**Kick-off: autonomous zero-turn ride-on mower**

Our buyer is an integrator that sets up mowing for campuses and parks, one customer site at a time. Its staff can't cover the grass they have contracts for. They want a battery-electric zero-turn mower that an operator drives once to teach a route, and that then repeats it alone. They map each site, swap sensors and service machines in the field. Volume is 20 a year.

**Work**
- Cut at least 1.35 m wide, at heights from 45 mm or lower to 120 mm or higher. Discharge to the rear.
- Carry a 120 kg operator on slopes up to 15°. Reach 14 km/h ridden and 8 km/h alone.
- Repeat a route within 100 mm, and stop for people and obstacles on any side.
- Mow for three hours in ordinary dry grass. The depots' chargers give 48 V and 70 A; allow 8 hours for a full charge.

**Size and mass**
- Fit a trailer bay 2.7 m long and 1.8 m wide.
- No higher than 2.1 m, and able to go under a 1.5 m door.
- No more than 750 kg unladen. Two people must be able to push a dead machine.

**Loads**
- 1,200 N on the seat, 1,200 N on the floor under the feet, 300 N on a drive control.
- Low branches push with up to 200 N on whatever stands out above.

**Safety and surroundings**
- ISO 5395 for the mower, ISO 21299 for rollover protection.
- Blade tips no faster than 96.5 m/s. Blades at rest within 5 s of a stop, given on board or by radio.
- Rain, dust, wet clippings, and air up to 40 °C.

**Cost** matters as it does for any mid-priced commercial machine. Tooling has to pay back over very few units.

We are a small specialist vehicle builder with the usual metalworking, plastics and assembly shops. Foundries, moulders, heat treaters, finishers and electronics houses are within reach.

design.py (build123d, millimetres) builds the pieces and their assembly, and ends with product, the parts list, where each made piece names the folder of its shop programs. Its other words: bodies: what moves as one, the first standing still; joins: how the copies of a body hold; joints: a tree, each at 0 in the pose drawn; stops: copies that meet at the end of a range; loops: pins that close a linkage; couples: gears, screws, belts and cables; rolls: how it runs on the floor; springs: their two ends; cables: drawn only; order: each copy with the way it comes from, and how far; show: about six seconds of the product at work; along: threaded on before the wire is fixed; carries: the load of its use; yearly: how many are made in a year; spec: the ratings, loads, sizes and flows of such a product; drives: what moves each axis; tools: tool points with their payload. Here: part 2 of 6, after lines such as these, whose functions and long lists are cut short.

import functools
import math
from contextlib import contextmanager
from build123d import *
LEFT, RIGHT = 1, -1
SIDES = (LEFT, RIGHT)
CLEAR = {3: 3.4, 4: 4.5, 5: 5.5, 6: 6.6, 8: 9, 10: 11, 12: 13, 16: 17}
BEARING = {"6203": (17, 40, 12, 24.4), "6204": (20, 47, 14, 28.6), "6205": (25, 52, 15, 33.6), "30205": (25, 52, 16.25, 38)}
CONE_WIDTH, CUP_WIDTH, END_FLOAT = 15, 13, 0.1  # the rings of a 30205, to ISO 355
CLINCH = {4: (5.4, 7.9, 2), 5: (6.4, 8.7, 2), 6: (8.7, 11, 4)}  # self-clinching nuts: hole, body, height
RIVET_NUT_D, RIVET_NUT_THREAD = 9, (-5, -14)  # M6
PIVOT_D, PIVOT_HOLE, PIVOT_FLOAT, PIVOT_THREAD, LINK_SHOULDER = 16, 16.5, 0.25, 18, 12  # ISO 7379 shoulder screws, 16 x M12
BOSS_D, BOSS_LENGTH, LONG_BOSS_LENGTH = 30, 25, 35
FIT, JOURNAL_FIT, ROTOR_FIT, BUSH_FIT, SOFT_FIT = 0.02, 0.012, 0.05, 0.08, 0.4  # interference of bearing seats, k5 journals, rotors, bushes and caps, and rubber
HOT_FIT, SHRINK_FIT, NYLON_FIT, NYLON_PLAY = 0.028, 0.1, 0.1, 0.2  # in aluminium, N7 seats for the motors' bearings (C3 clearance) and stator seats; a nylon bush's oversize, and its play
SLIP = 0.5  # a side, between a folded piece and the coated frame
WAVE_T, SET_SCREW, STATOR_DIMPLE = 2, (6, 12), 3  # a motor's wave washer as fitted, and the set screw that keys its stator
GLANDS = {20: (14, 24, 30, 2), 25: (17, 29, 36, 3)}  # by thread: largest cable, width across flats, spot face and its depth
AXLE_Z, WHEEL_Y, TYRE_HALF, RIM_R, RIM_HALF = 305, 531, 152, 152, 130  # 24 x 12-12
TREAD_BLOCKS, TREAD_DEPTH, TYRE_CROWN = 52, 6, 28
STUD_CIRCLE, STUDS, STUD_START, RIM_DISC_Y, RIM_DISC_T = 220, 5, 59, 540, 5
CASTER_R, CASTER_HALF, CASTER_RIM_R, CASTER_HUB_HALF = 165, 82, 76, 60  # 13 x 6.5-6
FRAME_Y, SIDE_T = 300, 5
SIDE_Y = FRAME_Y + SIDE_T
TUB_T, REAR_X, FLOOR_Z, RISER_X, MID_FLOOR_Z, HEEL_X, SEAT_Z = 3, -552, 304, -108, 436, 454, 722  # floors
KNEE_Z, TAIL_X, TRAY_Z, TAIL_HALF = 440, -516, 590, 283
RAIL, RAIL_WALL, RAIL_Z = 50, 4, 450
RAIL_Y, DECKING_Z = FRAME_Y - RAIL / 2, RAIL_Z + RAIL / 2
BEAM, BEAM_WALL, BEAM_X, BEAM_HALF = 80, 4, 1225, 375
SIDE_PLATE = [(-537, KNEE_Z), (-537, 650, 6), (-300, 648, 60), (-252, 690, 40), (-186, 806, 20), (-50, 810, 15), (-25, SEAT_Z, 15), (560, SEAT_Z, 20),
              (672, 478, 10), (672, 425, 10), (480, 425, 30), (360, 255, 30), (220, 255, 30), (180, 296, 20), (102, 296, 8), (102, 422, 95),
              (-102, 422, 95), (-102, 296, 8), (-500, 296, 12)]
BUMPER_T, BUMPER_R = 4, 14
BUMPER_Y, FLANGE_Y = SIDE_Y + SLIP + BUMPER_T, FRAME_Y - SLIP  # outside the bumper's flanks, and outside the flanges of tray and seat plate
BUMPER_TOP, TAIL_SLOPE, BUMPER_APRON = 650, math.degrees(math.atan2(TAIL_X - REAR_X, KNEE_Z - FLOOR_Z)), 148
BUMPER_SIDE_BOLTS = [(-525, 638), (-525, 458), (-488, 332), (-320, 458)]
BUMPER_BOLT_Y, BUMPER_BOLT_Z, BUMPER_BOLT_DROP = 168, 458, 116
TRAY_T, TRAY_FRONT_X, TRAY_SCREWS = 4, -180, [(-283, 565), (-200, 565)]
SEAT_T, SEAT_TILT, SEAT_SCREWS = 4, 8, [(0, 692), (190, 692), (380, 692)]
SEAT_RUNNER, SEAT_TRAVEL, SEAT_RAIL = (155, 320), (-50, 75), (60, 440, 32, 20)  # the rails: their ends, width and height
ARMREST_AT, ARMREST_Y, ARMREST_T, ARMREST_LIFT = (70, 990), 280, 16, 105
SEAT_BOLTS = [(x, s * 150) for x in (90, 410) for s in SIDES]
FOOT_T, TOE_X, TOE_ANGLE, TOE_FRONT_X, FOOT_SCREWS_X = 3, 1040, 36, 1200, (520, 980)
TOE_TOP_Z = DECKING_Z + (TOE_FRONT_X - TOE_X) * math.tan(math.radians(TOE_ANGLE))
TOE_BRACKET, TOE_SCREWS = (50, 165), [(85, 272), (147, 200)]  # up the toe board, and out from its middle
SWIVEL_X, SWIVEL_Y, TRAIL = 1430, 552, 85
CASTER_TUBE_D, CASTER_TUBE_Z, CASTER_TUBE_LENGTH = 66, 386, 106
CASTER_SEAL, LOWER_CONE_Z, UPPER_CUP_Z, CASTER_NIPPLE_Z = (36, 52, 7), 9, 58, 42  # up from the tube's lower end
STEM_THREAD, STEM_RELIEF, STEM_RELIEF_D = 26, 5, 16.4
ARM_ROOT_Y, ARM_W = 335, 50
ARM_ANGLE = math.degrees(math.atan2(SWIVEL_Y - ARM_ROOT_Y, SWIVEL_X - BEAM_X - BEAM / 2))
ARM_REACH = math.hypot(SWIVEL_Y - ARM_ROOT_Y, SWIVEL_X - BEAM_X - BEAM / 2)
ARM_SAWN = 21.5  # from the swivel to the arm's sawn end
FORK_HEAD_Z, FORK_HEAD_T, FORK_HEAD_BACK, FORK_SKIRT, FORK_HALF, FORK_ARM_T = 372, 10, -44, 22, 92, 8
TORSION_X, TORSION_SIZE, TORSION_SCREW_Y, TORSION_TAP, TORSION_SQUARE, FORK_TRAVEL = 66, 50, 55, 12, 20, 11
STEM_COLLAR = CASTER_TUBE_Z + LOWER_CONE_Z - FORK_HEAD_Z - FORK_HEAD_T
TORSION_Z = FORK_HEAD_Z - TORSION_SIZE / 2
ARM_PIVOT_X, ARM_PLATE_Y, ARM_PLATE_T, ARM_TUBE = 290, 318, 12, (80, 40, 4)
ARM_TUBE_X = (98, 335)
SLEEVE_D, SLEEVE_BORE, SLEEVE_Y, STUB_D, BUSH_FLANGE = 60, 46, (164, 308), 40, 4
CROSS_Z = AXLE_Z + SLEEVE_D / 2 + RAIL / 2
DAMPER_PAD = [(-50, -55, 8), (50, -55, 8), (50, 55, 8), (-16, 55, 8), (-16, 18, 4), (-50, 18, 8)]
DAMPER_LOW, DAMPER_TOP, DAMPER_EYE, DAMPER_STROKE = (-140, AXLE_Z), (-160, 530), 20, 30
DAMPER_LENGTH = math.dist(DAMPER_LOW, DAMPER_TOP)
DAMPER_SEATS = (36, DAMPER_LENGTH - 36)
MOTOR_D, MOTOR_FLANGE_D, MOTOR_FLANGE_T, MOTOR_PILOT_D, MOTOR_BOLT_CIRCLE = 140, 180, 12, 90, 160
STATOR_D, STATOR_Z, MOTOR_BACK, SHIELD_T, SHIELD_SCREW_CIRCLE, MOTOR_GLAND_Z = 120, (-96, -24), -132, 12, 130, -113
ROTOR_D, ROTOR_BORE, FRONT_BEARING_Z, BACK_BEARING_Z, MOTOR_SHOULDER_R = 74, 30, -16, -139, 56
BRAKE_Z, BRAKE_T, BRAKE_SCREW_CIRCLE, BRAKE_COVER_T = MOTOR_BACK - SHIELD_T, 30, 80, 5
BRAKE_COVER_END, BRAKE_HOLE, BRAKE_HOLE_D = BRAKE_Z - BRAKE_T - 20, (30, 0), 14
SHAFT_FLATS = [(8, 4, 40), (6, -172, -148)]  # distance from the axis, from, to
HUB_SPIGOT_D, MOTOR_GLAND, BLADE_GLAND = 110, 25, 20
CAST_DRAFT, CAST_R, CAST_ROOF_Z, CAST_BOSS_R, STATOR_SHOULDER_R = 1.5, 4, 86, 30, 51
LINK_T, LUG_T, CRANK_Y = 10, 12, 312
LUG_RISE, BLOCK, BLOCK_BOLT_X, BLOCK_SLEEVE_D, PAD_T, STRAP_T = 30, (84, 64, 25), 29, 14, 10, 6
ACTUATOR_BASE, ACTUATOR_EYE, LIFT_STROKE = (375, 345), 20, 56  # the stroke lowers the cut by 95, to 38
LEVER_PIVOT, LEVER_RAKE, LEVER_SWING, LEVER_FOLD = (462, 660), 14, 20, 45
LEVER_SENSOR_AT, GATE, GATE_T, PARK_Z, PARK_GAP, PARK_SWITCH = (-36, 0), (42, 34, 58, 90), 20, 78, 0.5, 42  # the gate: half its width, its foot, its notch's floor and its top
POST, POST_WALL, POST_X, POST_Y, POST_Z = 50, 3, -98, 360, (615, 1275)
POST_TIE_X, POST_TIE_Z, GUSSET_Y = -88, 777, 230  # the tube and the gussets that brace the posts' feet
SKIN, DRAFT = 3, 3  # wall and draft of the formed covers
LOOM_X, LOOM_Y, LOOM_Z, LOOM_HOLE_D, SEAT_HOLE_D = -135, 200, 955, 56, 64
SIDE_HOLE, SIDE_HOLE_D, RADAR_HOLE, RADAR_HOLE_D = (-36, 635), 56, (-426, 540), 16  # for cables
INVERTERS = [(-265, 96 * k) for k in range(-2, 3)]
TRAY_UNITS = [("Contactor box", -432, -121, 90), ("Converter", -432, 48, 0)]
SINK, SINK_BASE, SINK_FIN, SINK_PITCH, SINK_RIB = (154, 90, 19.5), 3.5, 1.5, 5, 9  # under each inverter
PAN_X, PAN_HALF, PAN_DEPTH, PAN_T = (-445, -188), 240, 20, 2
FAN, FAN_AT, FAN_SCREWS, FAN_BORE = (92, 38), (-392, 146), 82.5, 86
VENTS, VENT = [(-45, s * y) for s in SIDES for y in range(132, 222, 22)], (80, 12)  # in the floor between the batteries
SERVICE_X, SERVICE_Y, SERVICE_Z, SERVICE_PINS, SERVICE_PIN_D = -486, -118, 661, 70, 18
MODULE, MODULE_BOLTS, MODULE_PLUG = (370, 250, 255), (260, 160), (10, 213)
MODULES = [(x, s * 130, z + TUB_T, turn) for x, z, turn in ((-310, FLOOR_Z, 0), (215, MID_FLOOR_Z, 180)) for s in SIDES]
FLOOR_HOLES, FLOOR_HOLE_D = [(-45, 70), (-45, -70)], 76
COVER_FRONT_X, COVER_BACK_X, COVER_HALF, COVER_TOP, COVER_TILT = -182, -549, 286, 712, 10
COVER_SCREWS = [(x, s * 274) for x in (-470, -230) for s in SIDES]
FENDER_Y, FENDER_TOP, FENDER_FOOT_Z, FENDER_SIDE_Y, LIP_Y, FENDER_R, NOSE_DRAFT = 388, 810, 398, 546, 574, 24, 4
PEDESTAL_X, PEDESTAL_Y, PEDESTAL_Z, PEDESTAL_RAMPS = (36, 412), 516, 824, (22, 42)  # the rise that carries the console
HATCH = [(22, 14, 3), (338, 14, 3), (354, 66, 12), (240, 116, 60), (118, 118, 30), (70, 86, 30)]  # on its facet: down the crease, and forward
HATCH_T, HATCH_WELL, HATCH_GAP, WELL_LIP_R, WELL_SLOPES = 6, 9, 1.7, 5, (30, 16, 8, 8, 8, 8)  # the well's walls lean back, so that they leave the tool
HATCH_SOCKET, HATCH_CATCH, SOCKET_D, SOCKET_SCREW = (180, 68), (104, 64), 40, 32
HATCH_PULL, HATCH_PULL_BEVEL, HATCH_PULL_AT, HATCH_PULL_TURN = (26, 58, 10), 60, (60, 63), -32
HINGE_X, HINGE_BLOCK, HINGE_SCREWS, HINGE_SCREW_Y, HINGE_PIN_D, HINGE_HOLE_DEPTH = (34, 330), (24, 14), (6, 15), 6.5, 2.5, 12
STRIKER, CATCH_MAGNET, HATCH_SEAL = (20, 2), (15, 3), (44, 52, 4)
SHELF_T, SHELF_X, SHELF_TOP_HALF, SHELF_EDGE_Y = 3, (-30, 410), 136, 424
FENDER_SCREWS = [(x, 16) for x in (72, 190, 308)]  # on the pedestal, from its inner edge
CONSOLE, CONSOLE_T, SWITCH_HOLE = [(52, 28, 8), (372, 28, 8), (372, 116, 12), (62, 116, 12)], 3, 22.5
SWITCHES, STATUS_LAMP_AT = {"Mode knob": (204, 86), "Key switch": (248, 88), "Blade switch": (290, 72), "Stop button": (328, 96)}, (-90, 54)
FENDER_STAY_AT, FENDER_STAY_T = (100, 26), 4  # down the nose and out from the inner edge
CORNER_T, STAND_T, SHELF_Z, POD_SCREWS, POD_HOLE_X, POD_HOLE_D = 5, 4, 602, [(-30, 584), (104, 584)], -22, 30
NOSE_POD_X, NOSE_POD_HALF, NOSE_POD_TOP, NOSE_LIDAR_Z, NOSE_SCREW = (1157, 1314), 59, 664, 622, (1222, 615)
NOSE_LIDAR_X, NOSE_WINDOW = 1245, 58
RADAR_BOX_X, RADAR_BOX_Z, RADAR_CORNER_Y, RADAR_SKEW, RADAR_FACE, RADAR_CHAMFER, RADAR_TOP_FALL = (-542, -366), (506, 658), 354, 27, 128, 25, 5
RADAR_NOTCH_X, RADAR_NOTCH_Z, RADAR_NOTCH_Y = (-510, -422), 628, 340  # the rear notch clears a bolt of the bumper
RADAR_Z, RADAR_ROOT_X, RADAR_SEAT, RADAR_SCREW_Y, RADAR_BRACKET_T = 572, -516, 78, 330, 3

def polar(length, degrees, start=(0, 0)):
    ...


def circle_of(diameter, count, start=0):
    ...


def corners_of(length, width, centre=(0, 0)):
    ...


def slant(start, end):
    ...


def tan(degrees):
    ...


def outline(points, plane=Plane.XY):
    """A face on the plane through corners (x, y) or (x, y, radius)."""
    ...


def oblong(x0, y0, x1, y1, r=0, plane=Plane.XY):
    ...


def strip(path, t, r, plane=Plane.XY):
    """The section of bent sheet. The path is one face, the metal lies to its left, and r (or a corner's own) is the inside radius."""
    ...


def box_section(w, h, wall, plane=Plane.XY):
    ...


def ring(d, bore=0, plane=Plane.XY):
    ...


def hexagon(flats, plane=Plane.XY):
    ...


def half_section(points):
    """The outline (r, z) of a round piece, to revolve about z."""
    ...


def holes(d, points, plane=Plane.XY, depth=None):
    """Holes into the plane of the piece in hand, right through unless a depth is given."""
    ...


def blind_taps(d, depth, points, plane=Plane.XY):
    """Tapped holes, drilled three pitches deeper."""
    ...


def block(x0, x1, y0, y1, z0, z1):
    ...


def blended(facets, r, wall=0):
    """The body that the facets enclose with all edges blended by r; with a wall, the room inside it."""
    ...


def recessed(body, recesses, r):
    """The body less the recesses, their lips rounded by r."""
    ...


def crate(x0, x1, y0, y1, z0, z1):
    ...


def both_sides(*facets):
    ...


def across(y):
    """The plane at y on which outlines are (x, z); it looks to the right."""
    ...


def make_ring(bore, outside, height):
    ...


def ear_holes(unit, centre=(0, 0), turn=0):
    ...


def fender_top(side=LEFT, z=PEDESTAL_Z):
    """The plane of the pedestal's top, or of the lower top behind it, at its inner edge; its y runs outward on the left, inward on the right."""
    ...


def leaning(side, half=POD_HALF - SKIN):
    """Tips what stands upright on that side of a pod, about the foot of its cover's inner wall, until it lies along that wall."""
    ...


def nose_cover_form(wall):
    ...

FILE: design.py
def nose_rim():
    """The lower edge of the nose cover, seen from the side; it runs 3 above the toe board."""
    toe = (TOE_X, DECKING_Z + FOOT_T + 3)
    crest = polar(200, TOE_ANGLE, toe)
    return [polar(130, TOE_ANGLE, toe), (*crest, 10), (1215, crest[1], 10), (1235, 575, 10), (NOSE_POD_X[1] + 10, 575)]


def nose_flank(side, out=0):
    """At a screw of the nose cover, on its bracket's leg or so far off it."""
    half = NOSE_POD_HALF - SKIN
    return leaning(side, half) * Plane((NOSE_SCREW[0], side * (half + out), NOSE_SCREW[1]), x_dir=(1, 0, 0), z_dir=(0, side, 0)).location


def make_nose_cover():
    """Straddles the toe board's top edge; the front lidar looks through its window."""
    rim, half = nose_rim(), NOSE_WINDOW / 2
    with BuildPart() as part:
        add(nose_cover_form(0))
        add(nose_cover_form(SKIN), mode=Mode.SUBTRACT)
        extrude(outline([*rim, (rim[-1][0], DECKING_Z), (rim[0][0], DECKING_Z)], Plane.XZ), 100, both=True, mode=Mode.SUBTRACT)
        extrude(oblong(-half, NOSE_LIDAR_Z - half, half, NOSE_LIDAR_Z + half, 5, Plane.YZ.offset(NOSE_POD_X[1])), 12, both=True, mode=Mode.SUBTRACT)
        for s in SIDES:
            holes(CLEAR[5], [(0, 0)], Plane(nose_flank(s, SKIN)), SKIN + 1)
    return part.part


def radar_seat(side):
    """The skewed face of the rear radar's bracket, under the radar's middle; its x runs forward."""
    (x, y), along, normal = polar(RADAR_SEAT, RADAR_SKEW, (RADAR_ROOT_X, BUMPER_Y)), polar(1, RADAR_SKEW), polar(1, RADAR_SKEW + 90)
    return Plane((x, side * y, RADAR_Z), x_dir=(along[0], side * along[1], 0), z_dir=(normal[0], side * normal[1], 0))


def radar_walls(side):
    """The outer faces of the cover's rear and front wall, each at its screw; their x runs outward."""
    lean = (RADAR_SCREW_Y - BUMPER_Y) * tan(DRAFT)
    return [Plane((x - way * lean, side * RADAR_SCREW_Y, RADAR_Z), x_dir=(-way * tan(DRAFT), side, 0), z_dir=(way, side * tan(DRAFT), 0)) for x, way in zip(RADAR_BOX_X, (-1, 1))]


@functools.cache
def radar_cover_form(wall):
    """The left box before it is trimmed: its face looks out and back, and both upper corners are notched."""
    draft, (low, high), (rear, front) = tan(DRAFT), RADAR_BOX_Z, RADAR_NOTCH_X
    corner = (RADAR_BOX_X[0], RADAR_CORNER_Y)
    box = blended([*[(p.origin, p.z_dir) for p in radar_walls(LEFT)], ((*corner, 0), (*polar(1, 90 + RADAR_SKEW), 0)),
                   ((*polar(RADAR_FACE, RADAR_SKEW, corner), 0), (*polar(1, 90 - RADAR_CHAMFER), 0)),
                   ((0, BUMPER_Y, high), (0, tan(RADAR_TOP_FALL), 1)), ((0, BUMPER_Y, low), (0, draft, -1)), ((0, BUMPER_Y - 40, 0), (0, -1, 0))], 9, wall)
    ledge, room = ((0, BUMPER_Y, RADAR_NOTCH_Z), (0, -draft, -1)), crate(-600, -300, 200, 500, 500, 700)
    notches = [blended([*room, ledge, ((rear, BUMPER_Y, RADAR_NOTCH_Z), (1, -draft, -0.15))], 4, -wall),
               blended([*room, ledge, ((front, RADAR_NOTCH_Y, RADAR_NOTCH_Z), (-1, -draft, -0.5)), ((0, RADAR_NOTCH_Y, RADAR_NOTCH_Z), (0, -1, -0.5))], 4, -wall)]
    return recessed(box, notches, 6 - wall)


def radar_cover(side):
    with BuildPart() as part:
        add(radar_cover_form(0))
        add(radar_cover_form(SKIN), mode=Mode.SUBTRACT)
        split(bisect_by=across(BUMPER_Y + SLIP), keep=Keep.BOTTOM)
        if side == RIGHT:
            mirror(about=Plane.XZ, mode=Mode.REPLACE)
        for wall in radar_walls(side):
            holes(CLEAR[5], [(0, 0)], wall, SKIN)
    return part.part


def make_left_radar_cover():
    return radar_cover(LEFT)


def make_right_radar_cover():
    return radar_cover(RIGHT)


def hatch_swing():
    """The hatch opens until its face lands on the well's rounded rear lip."""
    half, slope = HATCH_T / 2, math.radians(WELL_SLOPES[0])
    below = WELL_LIP_R - half
    behind = (half + HATCH_GAP + WELL_LIP_R - below * math.sin(slope)) / math.cos(slope)
    return round(180 + slant((0, 0), (behind, below)) - math.degrees(math.asin((half + WELL_LIP_R) / math.hypot(behind, below))), 1)


def hatch_outline():
    """With a notch for a hinge block at each end of its rear edge."""
    (length, width), rear, (top, bottom) = HINGE_BLOCK, HATCH[0][1], HINGE_X
    start, end, notch = top + length + 0.4, bottom - length - 0.4, rear + width + 2.4
    ends = [(a[0] + (b[0] - a[0]) * (notch - a[1]) / (b[1] - a[1]), notch, 2) for a, b in ((HATCH[1], HATCH[2]), (HATCH[0], HATCH[-1]))]
    return [(start, rear), (end, rear), (end, notch, 2), ends[0], *HATCH[2:], ends[1], (start, notch, 2)]


def make_hatch():
    """The door over the charge socket, flush with the fender. It hangs on two pins at its rear edge, and a magnet holds it shut."""
    corners, r = hatch_outline(), HINGE_PIN_D / 2 + 0.1
    drilled = Solid.revolve(half_section([(0, 0), (r, 0), (r, -HINGE_HOLE_DEPTH), (0, -HINGE_HOLE_DEPTH - r * tan(31))]), 360, Axis.Z)
    with BuildPart() as part:
        extrude(outline(corners), -HATCH_T)
        extrude(ring(CATCH_MAGNET[0] + 0.2, 0, Plane((*HATCH_CATCH, -HATCH_WELL))), STRIKER[1] + CATCH_MAGNET[1], mode=Mode.SUBTRACT)
        for (x, y), way in zip(corners, (-1, 1)):
            add(Plane((x, y + HATCH_T / 2, -HATCH_T / 2), z_dir=(way, 0, 0)) * drilled, mode=Mode.SUBTRACT)
    return part.part


def pull_section():
    length, _, height = HATCH_PULL
    return [(0, 0), (length - 8, 0), (length, height - 3), (length, height), (0, 1.5)]


def make_hatch_pull():
    """Bonded on the hatch; a finger goes under its lower edge. Its rear end is bevelled to clear the fender when the hatch is open."""
    with BuildPart() as part:
        extrude(outline(pull_section()), HATCH_PULL[1] / 2, both=True)
        split(bisect_by=Plane((0, 0, HATCH_PULL[1] / 2), z_dir=(0, tan(HATCH_PULL_BEVEL), 1)), keep=Keep.BOTTOM)
    return part.part


def make_hatch_hinge():
    """Fills a rear corner of the hatch, and clears the well's wall; its pin is bonded into the end that faces the hatch."""
    (length, width), half = HINGE_BLOCK, HATCH_T / 2
    with BuildPart() as part:
        extrude(outline([(1, 0), (width - half, 0), (width - half, HATCH_WELL), (-half, HATCH_WELL), (-half, HATCH_WELL - HATCH_T + 1)], Plane.YZ), length)
        for x, way in ((0, -1), (length, 1)):
            holes(HINGE_PIN_D + 0.2, [(0, 0)], Plane((x, 0, HATCH_WELL - half), z_dir=(way, 0, 0)), 10)
        holes(4, [(x, -HINGE_SCREW_Y) for x in HINGE_SCREWS], Plane((0, 0, 0), x_dir=(1, 0, 0), z_dir=(0, 0, -1)), 6.5)
    return part.part


def make_striker():
    d, t = STRIKER
    return studded([(d / 2, 0), (d / 2, t), (0, t)], 5, 10)


# ---------------------------------------------------------------- seat and tyres, bought

def runner_section(side, play, plane):
    """The T on which the seat slides, less that play all round."""
    y, foot, neck = side * SEAT_BOLTS[0][1], SEAT_Z + 6, SEAT_Z + 14
    half = [(11 - play, foot + play), (11 - play, neck - play), (5 - play, neck - play), (5 - play, SEAT_Z + 40)]
    return outline([*[(y + u, z) for u, z in half], *[(y - u, z) for u, z in half[::-1]]], plane)


def armrest_plane(side):
    """At an armrest's pivot, in the middle of its arm; its x runs forward and its y up."""
    return Plane((ARMREST_AT[0], side * ARMREST_Y, ARMREST_AT[1]), x_dir=(1, 0, 0), z_dir=(0, -1, 0))


def make_seat_rails():
    """Both slides with their cross straps; without their latch"""
    rear, front, width, height = SEAT_RAIL
    start, end, y = SEAT_RUNNER[0] + SEAT_TRAVEL[0], SEAT_RUNNER[1] + SEAT_TRAVEL[1], SEAT_BOLTS[0][1]
    with BuildPart() as part:
        add([block(x, x + 20, -y, y, SEAT_Z, SEAT_Z + 4) for x in (rear, front - 20)])
        for s in SIDES:
            add(block(rear, front, s * (y - width / 2), s * (y + width / 2), SEAT_Z, SEAT_Z + height))
            extrude(runner_section(s, 0, Plane.YZ.offset(start)), end - start, mode=Mode.SUBTRACT)
        holes(8, SEAT_BOLTS, Plane.XY.offset(SEAT_Z + 18), 18)
    return part.part


def make_seat():
    """High-back seat with bolsters, belt retractor and seat switch; a rib on each armrest's pivot is its stop."""
    lean = (1, 0, tan(14))
    pan = [((60, 0, 0), (-1, 0, 0)), ((540, 0, 0), (1, 0, 0)), ((0, 0, 744), (0, 0, -1)), *both_sides(((0, 250, 0), (0, 1, 0)), ((540, 190, 0), (1, 1, 0)))]
    back = [((0, 0, 790), (0, 0, -1)), ((0, 0, 1228), (0, 0, 1)), ((-5, 0, 830), (-1, 0, -tan(9))), *both_sides(((0, 246, 0), (0, 1, 0)), ((0, 246, 1080), (0, 1, 0.3)))]
    with BuildPart() as part:
        add(blended([*pan, ((300, 0, 846), (-0.04, 0, 1))], 34))
        add(blended([*back, ((130, 0, 860), lean)], 36))
        for s in SIDES:
            add(blended([*crate(130, 470, *sorted((s * 170, s * 256)), 760, 884), ((330, 0, 884), (0.22, 0, 1))], 30))
            add(blended([*crate(20, 165, *sorted((s * 180, s * 252)), 820, 1160), ((165, 0, 1000), (1, 0, 0.6))], 30))
            extrude(outline([(150, 770, 8), (195, 760, 8), (226, 885, 10), (188, 896, 10)], across(s * 266)), 16, both=True)
            extrude(runner_section(s, 0.05, Plane.YZ.offset(SEAT_RUNNER[0])), SEAT_RUNNER[1] - SEAT_RUNNER[0])
            pivot_, cheek = armrest_plane(s), ARMREST_T / 2 + 0.2
            extrude(ring(44, 0, pivot_.offset(s * cheek)), 40, dir=(0, -s, 0))
            extrude(ring(20, 0, pivot_), cheek, both=True)
            extrude(pivot_ * stop_sector(8, 15, 15).rotate(Axis.Z, 180), ARMREST_T / 4 - 0.2, both=True)
            extrude(hexagon(24, pivot_.offset(-s * cheek)), 7, dir=(0, s, 0))
    return part.part


def make_armrest():
    """Drawn about its pivot; it folds up beside the back."""
    start, end = 165 - ARMREST_LIFT, 195
    with BuildPart() as part:
        extrude(oblong(-24, -24, 130, 24, 22), ARMREST_T / 2, both=True)
        add(blended([*crate(44, 284, -15, 40, -26, 26), ((284, -3, 0), (0.06, -1, 0))], 14))
        Hole(10.05)
        extrude(ring(34) & outline([(0, 0), *[polar(60, angle) for angle in (start, (start + end) / 2, end)]]), ARMREST_T / 4, both=True, mode=Mode.SUBTRACT)
    return part.part


def make_tyre():
    """Turf tyre: eight rows of blocks, the two halves staggered."""
    def crown(z):
        return AXLE_Z - TYRE_CROWN * (z / 130) ** 2

    outer = [(RIM_R, RIM_HALF), (166, RIM_HALF), (195, TYRE_HALF, 60), (242, TYRE_HALF, 60), (crown(134), 134, 26)]
    inner = [(263, 122, 20), (238, TYRE_HALF - 8, 45), (198, TYRE_HALF - 8, 55), (166, RIM_HALF - 13), (RIM_R, RIM_HALF - 13)]
    tread = [p for z in (102, 68, 34) for p in ((crown(z + 2.5), z + 2.5), (crown(z) - TREAD_DEPTH, z + 1.5), (crown(z) - TREAD_DEPTH, z - 1.5), (crown(z - 2.5), z - 2.5))]
    half = [(AXLE_Z - 14, 40, 200), *inner, *outer, *tread, (AXLE_Z, 2.5), (AXLE_Z - TREAD_DEPTH, 1.5)]
    rows = [(0.8, 33.2, 0, 8), (34.8, 67.2, 0.25, -8), (68.8, 101.2, 0, 8), (102.8, 146, 0.25, 0)]
    grooves = []
    for s in SIDES:
        for z0, z1, stagger, skew in rows:
            floor = [(crown(z0) - TREAD_DEPTH + 0.5, s * z0), (crown(z1) - TREAD_DEPTH + 0.5, s * z1)] if z1 < 130 else [(crown(z0) - TREAD_DEPTH + 0.5, s * z0), (269, s * 126), (246, s * 149)]
            cutter = Solid.extrude(outline([*floor, (AXLE_Z + 5, floor[-1][1]), (AXLE_Z + 5, s * z0)], across(3)), (0, -6, 0)).rotate(Axis((0, 0, s * (z0 + z1) / 2), (1, 0, 0)), skew)
            grooves += [cutter.rotate(Axis.Z, (k + stagger + (s > 0) / 2) * 360 / TREAD_BLOCKS) for k in range(TREAD_BLOCKS)]
    with BuildPart() as part:
        revolve(half_section([*half, *[(p[0], -p[1], *p[2:]) for p in half[::-1]]]), Axis.Z)
        add(grooves, mode=Mode.SUBTRACT)
    return part.part


def make_rim():
    """Drop-centre rim with its disc; five M12 studs on a 220 circle."""
    disc = RIM_DISC_Y - WHEEL_Y
    well = [(164, RIM_HALF), (RIM_R, RIM_HALF), (RIM_R, 98), (145, 92), (145, 74), (138, 62)]
    under = [(164, RIM_HALF + 4), (152, RIM_HALF + 4, 3), (RIM_R - 3, RIM_HALF, 3), (RIM_R - 3, 100), (142, 94), (142, 75), (135, 63)]
    with BuildPart() as part:
        revolve(half_section([*well, *[(r, -z) for r, z in well[::-1]], *[(p[0], -p[1], *p[2:]) for p in under], *under[::-1]]), Axis.Z)
        extrude(ring(272, 187, Plane.XY.offset(disc)), RIM_DISC_T)
        holes(CLEAR[12], circle_of(STUD_CIRCLE, STUDS, STUD_START))
        add(Solid.make_cylinder(4, 26, Plane((-40, -138, 80), z_dir=(0.2, 0.6, 0.8))))
    return part.part


def make_caster_tyre():
    half = [(CASTER_R - 12, 50, 26), (122, CASTER_HALF - 7, 24), (92, 56), (CASTER_RIM_R, 56), (CASTER_RIM_R, 66), (88, 66), (104, CASTER_HALF, 24), (CASTER_R - 9, CASTER_HALF, 42), (CASTER_R, 20, 200)]
    with BuildPart() as part:
        revolve(half_section([*half, *[(p[0], -p[1], *p[2:]) for p in half[::-1]]]), Axis.Z)
    return part.part


def make_caster_rim():
    """Pressed rim on a hub with two 6203 seats."""
    seat, width = BEARING["6203"][1] / 2 - FIT / 2, BEARING["6203"][2]
    half = [(17, CASTER_HUB_HALF - width), (seat, CASTER_HUB_HALF - width), (seat, CASTER_HUB_HALF), (24, CASTER_HUB_HALF), (24, 14, 5), (50, 2, 10), (73, 2, 5),
            (73, 69, 4), (87, 69), (87, 66), (CASTER_RIM_R, 66)]
    with BuildPart() as part:
        revolve(half_section([*half, *[(p[0], -p[1], *p[2:]) for p in half[::-1]]]), Axis.Z)
    return part.part


# ---------------------------------------------------------------- frame

def bumper_slope(y, drop):
    """The plane of the bumper's sloping apron, on its inner face, so far below the knee."""
    down = Vector(TAIL_X - REAR_X, 0, FLOOR_Z - KNEE_Z).normalized()
    return Plane(Vector(REAR_X, y, KNEE_Z) + down * drop, x_dir=down, z_dir=(down.Z, 0, -down.X))


def lever_plane():
    """The lever plate's own axes on the side plate's outline."""
    return Plane((*LEVER_PIVOT, 0), x_dir=(*polar(1, -LEVER_RAKE), 0))


def make_side_plate():
    with BuildPart() as part:
        extrude(outline(SIDE_PLATE), SIDE_T)
        holes(SLEEVE_D + 0.4, [(ARM_PIVOT_X, AXLE_Z)])
        holes(CLEAR[8], BUMPER_SIDE_BOLTS)
        holes(CLEAR[6], [*TRAY_SCREWS, *SEAT_SCREWS])
        holes(4, ear_holes("Lever sensor", LEVER_SENSOR_AT, 90), lever_plane())
        holes(SIDE_HOLE_D, [SIDE_HOLE])
        holes(RADAR_HOLE_D, [RADAR_HOLE])
    return part.part


def make_tub():
    """Tail wall, both battery floors and the heel board, folded from one sheet."""
    path = [(REAR_X, TRAY_Z - TRAY_T), (REAR_X, KNEE_Z), (TAIL_X, FLOOR_Z), (RISER_X, FLOOR_Z), (RISER_X, MID_FLOOR_Z), (HEEL_X, MID_FLOOR_Z), (HEEL_X, SEAT_Z - SEAT_T)]
    with BuildPart() as part:
        extrude(strip(path, TUB_T, 5, Plane.XZ), FRAME_Y, both=True)
        for s in SIDES:
            extrude(oblong(-600, s * TAIL_HALF, -470, s * 350, 4), 700, mode=Mode.SUBTRACT)
            holes(CLEAR[8], [(s * BUMPER_BOLT_Y, BUMPER_BOLT_Z)], Plane.YZ.offset(REAR_X + TUB_T), TUB_T)
            holes(CLEAR[8], [(0, 0)], bumper_slope(s * BUMPER_BOLT_Y, BUMPER_BOLT_DROP), TUB_T)
        holes(CLEAR[8], [p for x, y, _, _ in MODULES for p in corners_of(*MODULE_BOLTS, (x, y))])
        holes(FLOOR_HOLE_D, FLOOR_HOLES)
        extrude([oblong(x - VENT[0] / 2, y - VENT[1] / 2, x + VENT[0] / 2, y + VENT[1] / 2, 5, Plane.XY.offset(MID_FLOOR_Z)) for x, y in VENTS], TUB_T, mode=Mode.SUBTRACT)
    return part.part


def make_rail():
    with BuildPart() as part:
        extrude(box_section(RAIL, RAIL, RAIL_WALL, Plane.YZ), BEAM_X - BEAM / 2 - HEEL_X)
        holes(RIVET_NUT_D, [(x - HEEL_X, 0) for x in FOOT_SCREWS_X], Plane.XY.offset(RAIL / 2), RAIL_WALL)
    return part.part


def make_cross_member():
    """One lies on both pivot sleeves and takes the lift actuator's thrust, the other ties the roll bar's feet."""
    with BuildPart() as part:
        extrude(box_section(RAIL, RAIL, RAIL_WALL, Plane.XZ), FRAME_Y, both=True)
        holes(6, [(0, 0)], Plane.XY.offset(RAIL_WALL - RAIL / 2), RAIL_WALL)
    return part.part

def make_gusset():
    """Stiffens the side plate behind a post's foot, down to the floor."""
    low, high = MID_FLOOR_Z + TUB_T, SEAT_Z - SEAT_T - 2
    with BuildPart() as part:
        extrude(outline([(FRAME_Y, low), (FRAME_Y, high), (GUSSET_Y, high, 10), (GUSSET_Y, POST_Z[0] - 20, 40), (GUSSET_Y + 30, low)]), SIDE_T)
    return part.part


def make_front_beam():
    with BuildPart() as part:
        extrude(box_section(BEAM, BEAM, BEAM_WALL, Plane.XZ), BEAM_HALF, both=True)
        holes(6, [(0, 0)], Plane.XY.offset(BEAM_WALL - BEAM / 2), BEAM_WALL)  # vent and drain
    return part.part


def make_beam_cap():
    with BuildPart() as part:
        extrude(oblong(2 - BEAM / 2, 2 - BEAM / 2, BEAM / 2 - 2, BEAM / 2 - 2, 6), 3)
    return part.part


def make_caster_arm():
    """Mitred to the beam, coped to the caster tube, which stands at the origin."""
    with BuildPart() as part:
        extrude(box_section(ARM_W, BEAM, BEAM_WALL, Plane.YZ.offset(-ARM_SAWN)), -ARM_REACH - 30)
        split(bisect_by=Plane((-ARM_REACH, 0, 0), z_dir=(*polar(1, -ARM_ANGLE), 0)))
        holes(CASTER_TUBE_D, [(0, 0)])
    return part.part


def make_caster_tube():
    r, length, seat = CASTER_TUBE_D / 2, CASTER_TUBE_LENGTH, BEARING["30205"][1] / 2 - FIT / 2
    low = LOWER_CONE_Z + BEARING["30205"][2]
    with BuildPart() as part:
        revolve(half_section([(seat + 1, 0), (r - 1, 0), (r, 1), (r, length - 1), (r - 1, length), (seat + 1, length), (seat, length - 1), (seat, UPPER_CUP_Z),
                              (23, UPPER_CUP_Z), (23, low), (seat, low), (seat, 1)]), Axis.Z)
        holes(6, [(0, 0)], Plane((r, 0, CASTER_NIPPLE_Z), z_dir=(1, 0, 0)), 12)
    return part.part


def make_corner_plate():
    with BuildPart() as part:
        extrude(outline([(-34, -90, 8), (-48, 66, 10), (26, 162, 12), (156, 68, 12), (34, -90, 8)]), CORNER_T)
    return part.part


def make_boss(length=BOSS_LENGTH):
    """Welded on, and tapped M12 for a shoulder screw."""
    r = BOSS_D / 2
    with BuildPart() as part:
        revolve(half_section([(6, 0), (r - 0.5, 0), (r, 0.5), (r, length - 0.5), (r - 0.5, length), (6, length)]), Axis.Z)
    return part.part


def make_long_boss():
    return make_boss(LONG_BOSS_LENGTH)


def make_damper_pad():
    """Doubles the side plate on its inner face, behind the damper's boss, and clears the tray's flange."""
    with BuildPart() as part:
        extrude(outline(DAMPER_PAD), SIDE_T)
    return part.part


def make_lug():
    with BuildPart() as part:
        extrude(outline([(-28, -LUG_RISE), (28, -LUG_RISE), (17, 18, 15), (-17, 18, 15)]), LUG_T)
        Hole(6)
    return part.part


def make_actuator_lug():
    root, middle, half = ARM_PIVOT_X + RAIL / 2 - ACTUATOR_BASE[0], CROSS_Z - ACTUATOR_BASE[1], RAIL / 2 - 2 * RAIL_WALL
    with BuildPart() as part:
        extrude(outline([(root, middle - half), (-12, -18, 20), (18, -18, 15), (18, 18, 15), (root, middle + half)]), LUG_T)
        Hole(6)
    return part.part


def block_plate(t, hole):
    with BuildPart() as part:
        extrude(oblong(-BLOCK[0] / 2, -18, BLOCK[0] / 2, 18, 3), t)
        holes(hole, [(s * BLOCK_BOLT_X, 0) for s in SIDES])
    return part.part


def make_block_pad():
    return block_plate(PAD_T, 8)


def make_pivot_sleeve():
    """Its nylon bushes take up what welding does to the bore; the room between them holds grease, which purges at both flanges."""
    r, seat, length = SLEEVE_D / 2, SLEEVE_BORE / 2, SLEEVE_Y[1] - SLEEVE_Y[0]
    end = [(seat, 1), (seat + 1, 0), (r - 1, 0), (r, 1)]
    with BuildPart() as part:
        revolve(half_section([*end, *[(x, length - z) for x, z in end[::-1]]]), Axis.Z)
        holes(6, [(0, 0)], Plane((-r, 0, length / 2), z_dir=(-1, 0, 0)), 10)
    return part.part


def make_fender_stay():
    root = (SKIN + FENDER_STAY_T) * tan(NOSE_DRAFT) - (FENDER_Y - SIDE_Y) / math.cos(math.radians(NOSE_DRAFT))
    with BuildPart() as part:
        extrude(outline([(-18, root), (18, root), (18, FENDER_STAY_AT[1] + 14, 10), (-18, FENDER_STAY_AT[1] + 14, 10)]), FENDER_STAY_T)
        holes(CLINCH[6][0], [(0, FENDER_STAY_AT[1])])
    return part.part


def bumper_section(back, front, plane):
    return strip([(front, BUMPER_Y), (back - BUMPER_T, BUMPER_Y), (back - BUMPER_T, -BUMPER_Y), (front, -BUMPER_Y)], BUMPER_T, BUMPER_R, plane)


def make_bumper():
    with BuildPart() as part:
        extrude(bumper_section(REAR_X, -302, Plane.XY.offset(KNEE_Z)), BUMPER_TOP - KNEE_Z)
        extrude(outline([(-284, 660), (-256, 618, 12), (256, 618, 12), (284, 660)], Plane.YZ.offset(REAR_X)), -BUMPER_T, mode=Mode.SUBTRACT)
        holes(CLEAR[8], [(s * BUMPER_BOLT_Y, BUMPER_BOLT_Z) for s in SIDES], Plane.YZ)
        holes(CLEAR[8], [p for p in BUMPER_SIDE_BOLTS if p[1] > KNEE_Z], Plane.XZ)
        holes(RADAR_HOLE_D, [RADAR_HOLE], Plane.XZ)
    return part.part


def apron_plane():
    """At the bumper's knee; its z runs up the tail's slope."""
    return Plane((REAR_X, 0, KNEE_Z), x_dir=(1, 0, tan(TAIL_SLOPE)), z_dir=(-tan(TAIL_SLOPE), 0, 1))


def make_bumper_apron():
    """Welded under the bumper and dressed flush, it carries the closed round corners on down the slope."""
    flank_length, fall = 72, tan(TAIL_SLOPE)

    def above(side, angle):
        radial = Vector(*polar(1, 180 - side * angle))
        plane = Plane((BUMPER_R, side * (BUMPER_Y - BUMPER_T - BUMPER_R), 0), x_dir=radial, z_dir=radial.cross(Vector(0, 0, 1)))
        return oblong(BUMPER_R - 2, -BUMPER_R * (1 + radial.X) * fall, BUMPER_R + BUMPER_T + 2, 10, 0, plane)

    with BuildPart() as part:
        extrude(bumper_section(0, flank_length, Plane.XY), -BUMPER_APRON)
        extrude(outline([(BUMPER_R, -BUMPER_R * fall), (flank_length, -flank_length * fall), (flank_length, 0), (BUMPER_R, 0)], Plane.XZ), BUMPER_Y, both=True, mode=Mode.SUBTRACT)
        for s in SIDES:
            loft([above(s, angle) for angle in range(0, 91, 15)], mode=Mode.SUBTRACT)
        holes(CLEAR[8], [(s * BUMPER_BOLT_Y, -BUMPER_BOLT_DROP) for s in SIDES], Plane.YZ)
        holes(CLEAR[8], [(p.X, p.Z) for x, z in BUMPER_SIDE_BOLTS if z < KNEE_Z for p in [apron_plane().to_local_coords(Vector(x, 0, z))]], Plane.XZ)
    return part.part


def make_radar_bracket():
    """A ridge of sheet on the bumper's flank, drawn for the left about the radar's height."""
    t, seat, wall = RADAR_BRACKET_T, Pos(0, 0, -RADAR_Z) * radar_seat(LEFT).location, Pos(0, 0, -RADAR_Z) * radar_walls(LEFT)[1].offset(-SKIN).location
    front = RADAR_BOX_X[1] - SKIN / math.cos(math.radians(DRAFT))
    rise = (front - RADAR_ROOT_X) / (1 / tan(RADAR_SKEW) + tan(DRAFT))
    start = t * math.cos(math.radians(RADAR_SKEW))
    foot = t * math.sin(math.radians(DRAFT))
    path = [(front - foot * tan(DRAFT), BUMPER_Y + foot), (front - rise * tan(DRAFT), BUMPER_Y + rise), (RADAR_ROOT_X + start / tan(RADAR_SKEW), BUMPER_Y + start)]
    with BuildPart() as part:
        extrude(strip(path, t, 4), 44, both=True)
        holes(CLINCH[4][0], ear_holes("Radar"), Plane(seat), t)
        holes(10, [(0, s * (RADAR_Z - RADAR_HOLE[1])) for s in SIDES], Plane(seat), t)
        holes(CLINCH[5][0], [(0, 0)], Plane(wall), t)
    return part.part


def make_cover_tab():
    """Takes the rear screw of a radar's cover, drawn about that screw."""
    foot = (RADAR_SCREW_Y - BUMPER_Y) / math.cos(math.radians(DRAFT)) - (SKIN + RADAR_BRACKET_T) * tan(DRAFT)
    with BuildPart() as part:
        extrude(outline([(-foot, -15), (12, -15, 6), (12, 15, 6), (-foot, 15)]), -RADAR_BRACKET_T)
        Hole(CLINCH[5][0] / 2)
    return part.part


def make_tray():
    """Carries the inverters over the rear batteries, each with its heat sink below it in the fan's draught."""
    with BuildPart() as part:
        extrude(strip([(FLANGE_Y, -37), (FLANGE_Y, 0), (-FLANGE_Y, 0), (-FLANGE_Y, -37)], TRAY_T, 5, Plane.YZ.offset(-490)), TRAY_FRONT_X + 490)
        extrude(oblong(REAR_X + 1, -COVER_HALF, -400, COVER_HALF, 4), -TRAY_T)
        holes(CLINCH[6][0], [(x, z - TRAY_Z) for x, z in TRAY_SCREWS], Plane.XZ)
        holes(CLINCH[6][0], COVER_SCREWS)
        holes(CLINCH[5][0], [p for unit, x, y, turn in TRAY_UNITS for p in ear_holes(unit, (x, y), turn)])
        holes(CLEAR[5], [p for at in INVERTERS for p in ear_holes("Inverter", at)])
        holes(CLINCH[4][0], corners_of(FAN_SCREWS, FAN_SCREWS, FAN_AT))
        holes(FAN_BORE, [FAN_AT])
    return part.part


def sink_section():
    """Across the heat sink: the base lies under y = 0, with a solid rib for the screws between its fins."""
    _, width, height = SINK
    fins = [width / 2 - k * SINK_PITCH for k in range(int((width - SINK_RIB) / 2 / SINK_PITCH))]
    half = [p for x in fins for p in ((x, -SINK_BASE), (x, -height), (x - SINK_FIN, -height), (x - SINK_FIN, -SINK_BASE))][1:]
    half = [(width / 2, 0), *half, (SINK_RIB / 2, -SINK_BASE), (SINK_RIB / 2, -height)]
    return [*half, *[(-x, y) for x, y in half[::-1]]]


def make_heat_sink():
    with BuildPart() as part:
        extrude(outline(sink_section(), Plane.YZ), SINK[0] / 2, both=True)
        holes(5, ear_holes("Inverter"))
    return part.part


def make_air_pan():
    """Welded under the tray."""
    (rear, front), floor = PAN_X, -PAN_DEPTH
    with BuildPart() as part:
        extrude(strip([(PAN_HALF, 0), (PAN_HALF, floor), (-PAN_HALF, floor), (-PAN_HALF, 0)], PAN_T, 2, Plane.YZ.offset(rear + 3)), front - rear - 3)
        extrude(strip([(rear + 10, floor), (rear, floor), (rear, 0)], PAN_T, 2, Plane.XZ), PAN_HALF - 3, both=True)
    return part.part


def make_fan():
    """Frame, hub and struts, without the impeller's blades"""
    size, height = FAN
    with BuildPart() as part:
        extrude(oblong(-size / 2, -size / 2, size / 2, size / 2, 5) - ring(FAN_BORE + 2), height)
        extrude(ring(40), height - 2)
        add([block(-2, 2, 1 - size / 2, size / 2 - 1, 0, 4).rotate(Axis.Z, turn) for turn in (0, 90)])
        holes(CLEAR[4], corners_of(FAN_SCREWS, FAN_SCREWS))
    return part.part


def make_fan_duct():
    """From the fan up to the rear cover's intake, in the shelter of the housing, with a grille against clippings."""
    size, height = FAN[0], COVER_TOP - SKIN - 1 - TRAY_Z - FAN[1]
    with BuildPart() as part:
        extrude(oblong(-size / 2, -size / 2, size / 2, size / 2, 5) - ring(FAN_BORE), 3)
        extrude(ring(FAN_BORE + 4, FAN_BORE), height)
        for k in range(-6, 7):
            reach = math.sqrt((FAN_BORE / 2 + 1) ** 2 - (6 * k) ** 2) - abs(k) / 10
            add(block(6 * k - 0.75, 6 * k + 0.75, -reach, reach, height - 5, height))
        holes(CLEAR[4], corners_of(FAN_SCREWS, FAN_SCREWS))
    return part.part


def make_service_plug():
    """The handle in the rear cover's recess. It bridges the pack to the box through the main fuse; pulled out, it leaves all beyond the modules dead. Its pins point along -z."""
    with BuildPart() as part:
        extrude(oblong(-58, -10, 58, 10, 6, Plane.XY.offset(26)), 12)
        for s in SIDES:
            extrude(ring(SERVICE_PIN_D, 0, Plane((s * SERVICE_PINS / 2, 0, -18))), 44)
    return part.part


def make_seat_plate():
    with BuildPart() as part:
        extrude(strip([(FLANGE_Y, -46), (FLANGE_Y, 0), (-FLANGE_Y, 0), (-FLANGE_Y, -46)], SEAT_T, 8, Plane.YZ.offset(-30)), 470)
        extrude(oblong(COVER_FRONT_X + 4, -TAIL_HALF, 490, TAIL_HALF, 10), -SEAT_T)
        holes(CLINCH[6][0], [(x, z - SEAT_Z) for x, z in SEAT_SCREWS], Plane.XZ)
        holes(CLEAR[8], SEAT_BOLTS)
        holes(SEAT_HOLE_D, [(LOOM_X, s * LOOM_Y) for s in SIDES])  # for the looms
    return part.part


def make_footplate():
    half, flange = FRAME_Y - 4, FRAME_Y + 1 + FOOT_T
    toe = Plane((TOE_X, 0, DECKING_Z), x_dir=(0, 1, 0), z_dir=(1, 0, tan(TOE_ANGLE)))
    with BuildPart() as part:
        extrude(strip([(flange, FOOT_T - 70), (flange, FOOT_T), (-flange, FOOT_T), (-flange, FOOT_T - 70)], FOOT_T, 6, toe.offset(24)), 152)
        extrude(outline([polar(24, TOE_ANGLE, (TOE_X + 10, DECKING_Z - 14)), (TOE_FRONT_X - 8, 512), (TOE_FRONT_X - 8, 560), (1300, 560), (1300, 400), (TOE_X, 400)], Plane.XZ), 400, both=True, mode=Mode.SUBTRACT)
        extrude(strip([(HEEL_X + 2, DECKING_Z), (TOE_X, DECKING_Z), (TOE_FRONT_X, TOE_TOP_Z), (TOE_FRONT_X, 512)], FOOT_T, 6, Plane.XZ), half - 6, both=True)
        extrude(strip([(flange, -36), (flange, FOOT_T), (-flange, FOOT_T), (-flange, -36)], FOOT_T, 6, Plane((685, 0, DECKING_Z), x_dir=(0, 1, 0), z_dir=(1, 0, 0))), 340)
        holes(CLEAR[6], [(x, s * RAIL_Y) for x in FOOT_SCREWS_X for s in SIDES])
        holes(CLEAR[6], toe_screws(), toe_plane().offset(FOOT_T), FOOT_T)
    return part.part


def toe_plane():
    """The toe board's underside; its x runs up the slope."""
    return Plane((TOE_X, 0, DECKING_Z), x_dir=(1, 0, tan(TOE_ANGLE)), z_dir=(-tan(TOE_ANGLE), 0, 1))


def toe_screws():
    return [(x, s * y) for x, y in TOE_SCREWS for s in SIDES]


def make_toe_bracket():
    """Stands on both rails and carries the toe board."""
    knee, top = (polar(x, TOE_ANGLE, (TOE_X, DECKING_Z)) for x in TOE_BRACKET)
    with BuildPart() as part:
        extrude(strip([top, knee, (knee[0], DECKING_Z)], FOOT_T, 4, Plane.XZ), FRAME_Y - 12, both=True)
        holes(CLINCH[6][0], toe_screws(), toe_plane(), FOOT_T)
    return part.part


def make_fender_shelf():
    """Drawn for the left, and turned round for the right; it narrows upward, to lie under the pedestal."""
    def under(y):
        return PEDESTAL_Z - (y - FENDER_Y) * tan(DRAFT) - SKIN / math.cos(math.radians(DRAFT))

    middle, half = sum(SHELF_X) / 2, (SHELF_X[1] - SHELF_X[0]) / 2
    with BuildPart() as part:
        extrude(strip([(SHELF_EDGE_Y, under(SHELF_EDGE_Y)), (SIDE_Y, under(SIDE_Y)), (SIDE_Y, 672)], SHELF_T, 4, Plane.YZ), half, both=True)
        for s in SIDES:
            extrude(outline([(s * half, SEAT_Z), (s * SHELF_TOP_HALF, 800, 20), (s * SHELF_TOP_HALF, 900), (s * half, 900)], Plane.XZ), 500, both=True, mode=Mode.SUBTRACT)
        holes(CLEAR[6], [(x - middle, z) for x, z in SEAT_SCREWS], Plane.XZ)
        holes(CLINCH[6][0], [(x - middle, y) for x, y in FENDER_SCREWS], fender_top(), 10)
    return part.part


def make_console():
    with BuildPart() as part:
        extrude(outline([(x, -y, r) for x, y, r in CONSOLE]), CONSOLE_T)
        holes(SWITCH_HOLE, [(x, -y) for x, y in SWITCHES.values()])
    return part.part


# ---------------------------------------------------------------- casters

def make_stem():
    bore, _, width, _ = BEARING["30205"]
    step_ = STEM_COLLAR + UPPER_CUP_Z - LOWER_CONE_Z + width - 1.5
    seat, neck, start, end = bore / 2 - FIT / 2, STEM_RELIEF_D / 2, step_ + STEM_RELIEF, step_ + STEM_RELIEF + STEM_THREAD
    with BuildPart() as part:
        revolve(half_section([(0, -8), (11.5, -8), (12, -7.5), (12, 0), (18, 0), (18, STEM_COLLAR - 1), (17, STEM_COLLAR), (seat, STEM_COLLAR), (seat, step_ - 0.5), (seat - 0.5, step_), (neck, step_), (neck, start),
                              (10, start), (10, end - 1.5), (8.5, end), (0, end)]), Axis.Z)
    return part.part


def make_fork_head():
    with BuildPart() as part:
        extrude(oblong(FORK_HEAD_BACK, 4 - FORK_HALF, TORSION_X + TORSION_SIZE / 2, FORK_HALF - 4, 8), FORK_HEAD_T)
        Hole(12.2)
        holes(CLEAR[10], [(TORSION_X, s * TORSION_SCREW_Y) for s in SIDES])
    return part.part


def make_fork_skirt():
    """Welded under the head's edge, behind the torsion element."""
    front, half = TORSION_X - TORSION_SIZE / 2 - 3, FORK_HALF - 4
    with BuildPart() as part:
        extrude(strip([(front, half), (FORK_HEAD_BACK, half), (FORK_HEAD_BACK, -half), (front, -half)], 3, 5), -FORK_SKIRT)
    return part.part


def stop_sector(inner, outer, half_angle, plane=Plane.XY):
    return outline([polar(inner, -half_angle), polar(outer, -half_angle), polar(outer, half_angle), polar(inner, half_angle)], plane)


def make_torsion_housing():
    """Preloaded rubber torsion element; its bar's rib meets the ends of a slot. Without its rubber"""
    half = TORSION_SIZE / 2
    with BuildPart() as part:
        extrude(oblong(-half, -half, half, half, 6), FORK_HALF - 2, both=True)
        Hole(12.1)
        extrude(stop_sector(8, 19, 15 + FORK_TRAVEL / 2, Plane.XY.rotated((0, 0, -FORK_TRAVEL / 2))), 40, both=True, mode=Mode.SUBTRACT)
        holes(10, [(0, s * TORSION_SCREW_Y) for s in SIDES], Plane((0, half, 0), x_dir=(1, 0, 0), z_dir=(0, 1, 0)), TORSION_TAP)
    return part.part


def make_torsion_bar():
    half = TORSION_SQUARE / 2
    with BuildPart() as part:
        extrude(ring(24), FORK_HALF, both=True)
        extrude(stop_sector(8, 17, 15), 39, both=True)
        for s in SIDES:
            shoulder = Plane((0, 0, s * FORK_HALF), x_dir=(1, 0, 0), z_dir=(0, 0, s))
            extrude(ring(32, 0, shoulder), -1.8)
            extrude(oblong(-half, -half, half, half, 2, shoulder), FORK_ARM_T - 0.5)
            holes(10, [(0, 0)], Plane((0, 0, s * (FORK_HALF + FORK_ARM_T)), z_dir=(0, 0, s)), 26)
    return part.part


def make_fork_arm():
    axle, half = (-TRAIL - TORSION_X, CASTER_R - TORSION_Z), TORSION_SQUARE / 2 + 0.15
    with BuildPart() as part:
        with BuildSketch():
            with Locations((axle[0] / 2, axle[1] / 2)):
                SlotCenterToCenter(math.hypot(*axle), 48, rotation=slant((0, 0), axle))
        extrude(amount=FORK_ARM_T)
        extrude(oblong(-half, -half, half, half, 1), FORK_ARM_T, mode=Mode.SUBTRACT)
        holes(12.4, [axle])
    return part.part


def make_axle_spacer():
    bore, _, width, _ = BEARING["6203"]
    length, spigot = FORK_HALF - CASTER_HUB_HALF, bore / 2 - FIT / 2
    with BuildPart() as part:
        revolve(half_section([(6.2, 1 - width), (spigot - 0.5, 1 - width), (spigot, 1.5 - width), (spigot, 0), (12, 0), (12, length - 0.5), (11.5, length), (6.2, length)]), Axis.Z)
    return part.part


def make_hub_spacer():
    return make_ring(14, 22, 2 * (CASTER_HUB_HALF - BEARING["6203"][2]))


def make_cone_spacer():
    """Between the two cones, so that the lock nut can't overload them."""
    return make_ring(25.4, 32, UPPER_CUP_Z + BEARING["30205"][2] + END_FLOAT - LOWER_CONE_Z - 2 * CONE_WIDTH)


def make_caster_cap():
    seat = (BEARING["30205"][1] - FIT + BUSH_FIT) / 2
    with BuildPart() as part:
        revolve(half_section([(22, -7), (seat - 0.5, -7), (seat, -6.5), (seat, 0), (35.5, 0), (35.5, 3), (34, 5), (8, 7), (7, 11), (0, 11), (0, 1), (22, 1)]), Axis.Z)
    return part.part


# ---------------------------------------------------------------- trailing arms and wheel drives

def make_arm_plate():
    with BuildPart() as part:
        extrude(outline([(DAMPER_LOW[0] - 20, -20, 18), (DAMPER_LOW[0] - 20, 20, 18), (-94, 20, 6), (-84, 98, 70), (70, 98, 70), (150, 34, 30), (230, 34, 10), (230, -34, 10), (150, -34, 30),
                         (70, -98, 70), (-84, -98, 70), (-94, -20, 6)]), ARM_PLATE_T)
        Hole(HUB_SPIGOT_D / 2 + 0.2)
        holes(CLEAR[10], circle_of(MOTOR_BOLT_CIRCLE, 6))
        holes(12, [(DAMPER_LOW[0], 0)])
    return part.part


def make_arm_tube():
    high, wide, wall = ARM_TUBE
    with BuildPart() as part:
        extrude(box_section(high, wide, wall, Plane.YZ.offset(ARM_TUBE_X[0])), ARM_TUBE_X[1] - ARM_TUBE_X[0])
        holes(STUB_D, [(ARM_PIVOT_X, 0)])
    return part.part


def make_stub_shaft():
    """From the arm tube's inner wall inward, along -z."""
    collar = SLEEVE_Y[1] + BUSH_FLANGE + 0.2 - ARM_PLATE_Y - ARM_PLATE_T
    end, r = SLEEVE_Y[0] - BUSH_FLANGE - 0.2 - ARM_PLATE_Y - ARM_PLATE_T, STUB_D / 2 - 0.04
    with BuildPart() as part:
        revolve(half_section([(0, end), (r - 1, end), (r, end + 1), (r, collar), (27, collar), (27, 0), (r, 0), (r, ARM_TUBE[1] - 1), (r - 1, ARM_TUBE[1]), (0, ARM_TUBE[1])]), Axis.Z)
        blind_taps(12, 24, [(0, 0)], Plane((0, 0, end), z_dir=(0, 0, -1)))
    return part.part


def make_end_washer():
    return make_ring(CLEAR[12], 56, SIDE_T)


def make_bush():
    """Its bore as it is once pressed in."""
    r, bore = (SLEEVE_BORE + NYLON_FIT) / 2, STUB_D / 2 - 0.04 + NYLON_PLAY / 2
    with BuildPart() as part:
        revolve(half_section([(bore, -30), (r - 0.5, -30), (r, -29), (r, 0), (28, 0), (28, BUSH_FLANGE), (bore, BUSH_FLANGE)]), Axis.Z)
    return part.part


def eye(z, width):
    return Solid.extrude(ring(32, PIVOT_D + 0.1, Plane((0, width / 2, z), z_dir=(0, -1, 0))), (0, -width, 0))


def make_damper_body():
    """From the lower eye, along z."""
    top, mid = DAMPER_SEATS[1], 138
    with BuildPart() as part:
        revolve(half_section([(6.1, mid - DAMPER_STROKE - 12), (18, mid - DAMPER_STROKE - 12), (18, top), (28, top), (28, top + 5), (9, top + 8), (9, DAMPER_LENGTH - 12), (0, DAMPER_LENGTH - 12),
                              (0, mid + DAMPER_STROKE + 6), (14, mid + DAMPER_STROKE + 6), (14, mid - DAMPER_STROKE - 6), (6.1, mid - DAMPER_STROKE - 6)]), Axis.Z)
        add(eye(DAMPER_LENGTH, DAMPER_EYE))
    return part.part


def make_damper_rod():
    seat, mid = DAMPER_SEATS[0], 138
    with BuildPart() as part:
        revolve(half_section([(0, 12), (9, 12), (9, seat - 8), (28, seat - 5), (28, seat), (6, seat), (6, mid - 6), (13.9, mid - 6), (13.9, mid + 6), (0, mid + 6)]), Axis.Z)
        add(eye(0, DAMPER_EYE))
    return part.part


def motor_wall(r, thread, gland_z, stator_d, stator_z):
    """The gland's hole in a motor's round wall, with a flat for its seal, and the hole of the stator's set screw."""
    _, _, spot, spot_depth = GLANDS[thread]
    wall = r - stator_d / 2
    for d, depth, z in ((spot, spot_depth, gland_z), (thread, wall + 8, gland_z), (SET_SCREW[0], wall + 1, sum(stator_z) / 2)):
        holes(d, [(0, 0)], Plane((r + 2, 0, z), z_dir=(1, 0, 0)), depth + 2)


def make_motor_housing():
    """A casting, heated to 150 C and shrunk on its stator; its pilot enters the hub's register."""
    r, flange, bore, seat = MOTOR_D / 2, MOTOR_FLANGE_D / 2, (STATOR_D - SHRINK_FIT) / 2, (BEARING["6205"][1] - HOT_FIT) / 2
    lip, pilot, mouth = FRONT_BEARING_Z + BEARING["6205"][2], MOTOR_PILOT_D / 2 - 0.015, STATOR_D / 2 + 0.02
    with BuildPart() as part:
        revolve(half_section([(22, 6), (pilot - 0.5, 6), (pilot, 5.5), (pilot, 0), (flange - 1, 0), (flange, -1), (flange, 1 - MOTOR_FLANGE_T), (flange - 1, -MOTOR_FLANGE_T),
                              (r, -MOTOR_FLANGE_T), (r, MOTOR_BACK + 0.5), (r - 0.5, MOTOR_BACK), (mouth + 0.5, MOTOR_BACK), (mouth, MOTOR_BACK + 0.5), (mouth, STATOR_Z[0] - 2), (bore, STATOR_Z[0] - 1),
                              (bore, STATOR_Z[1]), (MOTOR_SHOULDER_R, STATOR_Z[1]), (MOTOR_SHOULDER_R - 0.2, FRONT_BEARING_Z, CAST_R), (seat + 0.5, FRONT_BEARING_Z), (seat, FRONT_BEARING_Z + 0.5), (seat, lip), (22, lip)]), Axis.Z)
        holes(CLEAR[10], circle_of(MOTOR_BOLT_CIRCLE, 6))
        blind_taps(5, 16, circle_of(SHIELD_SCREW_CIRCLE, 4, 45), Plane((0, 0, MOTOR_BACK), z_dir=(0, 0, -1)))
        motor_wall(r, MOTOR_GLAND, MOTOR_GLAND_Z, STATOR_D, STATOR_Z)
    return part.part


def make_end_shield():
    """The rear bearing slides in its seat, against a wave washer."""
    r, spigot, seat = MOTOR_D / 2, STATOR_D / 2 - 0.02, BEARING["6204"][1] / 2 + FIT / 2
    hub, floor = BACK_BEARING_Z + BEARING["6204"][2], BACK_BEARING_Z - WAVE_T
    with BuildPart() as part:
        revolve(half_section([(19, BRAKE_Z), (r - 0.5, BRAKE_Z), (r, BRAKE_Z + 0.5), (r, MOTOR_BACK), (spigot, MOTOR_BACK), (spigot, MOTOR_BACK + 2.5), (spigot - 0.5, MOTOR_BACK + 3), (32, MOTOR_BACK + 3),
                              (32, hub), (seat + 0.5, hub), (seat, hub - 0.5), (seat, floor), (19, floor)]), Axis.Z)
        holes(CLEAR[5], circle_of(SHIELD_SCREW_CIRCLE, 4, 45))
        holes(5, circle_of(BRAKE_SCREW_CIRCLE, 3))
    return part.part


def make_brake_cover():
    r, end = MOTOR_D / 2, BRAKE_COVER_END
    with BuildPart() as part:
        revolve(half_section([(53, BRAKE_Z), (r, BRAKE_Z), (r, BRAKE_Z - BRAKE_COVER_T), (56, BRAKE_Z - BRAKE_COVER_T), (56, end + 2), (54, end), (0, end), (0, end + 3), (53, end + 3)]), Axis.Z)
        holes(CLEAR[5], circle_of(SHIELD_SCREW_CIRCLE, 4, 45))
        holes(BRAKE_HOLE_D, [BRAKE_HOLE])
    return part.part


def make_motor_shaft():
    front, back, rotor = BEARING["6205"][0] / 2 + JOURNAL_FIT / 2, BEARING["6204"][0] / 2 + JOURNAL_FIT / 2, ROTOR_BORE / 2 + ROTOR_FIT / 2
    hub, end, tip = BACK_BEARING_Z + BEARING["6204"][2], SHAFT_FLATS[1][1], SHAFT_FLATS[0][2]
    with BuildPart() as part:
        revolve(half_section([(0, tip), (9, tip), (9.49, tip - 0.5), (9.49, 1), (front - 0.5, 1), (front, 0.5), (front, FRONT_BEARING_Z), (16.5, FRONT_BEARING_Z), (16.5, STATOR_Z[1]), (rotor, STATOR_Z[1]),
                              (rotor, STATOR_Z[0]), (13.5, STATOR_Z[0] - 3), (13.5, hub), (back, hub), (back, BACK_BEARING_Z - 1), (back - 0.5, BACK_BEARING_Z - 1.5), (7.49, BACK_BEARING_Z - 1.5),
                              (7.49, end + 0.5), (7, end), (0, end)]), Axis.Z)
        add([block(flat, 20, -20, 20, z0, z1) for flat, z0, z1 in SHAFT_FLATS], mode=Mode.SUBTRACT)
    return part.part


def stator(outside, bore, length):
    """Twelve teeth, and a dimple behind one for the set screw; the winding is one with them"""
    with BuildPart() as part:
        extrude(ring(outside, bore), length)
        add([block(bore / 2 - 1, outside / 2 - 8, -1.5, 1.5, 0, length).rotate(Axis.Z, 15 + 30 * k) for k in range(12)], mode=Mode.SUBTRACT)
        holes(SET_SCREW[0] + 0.2, [(0, 0)], Plane((outside / 2, 0, length / 2), z_dir=(1, 0, 0)), STATOR_DIMPLE)
    return part.part
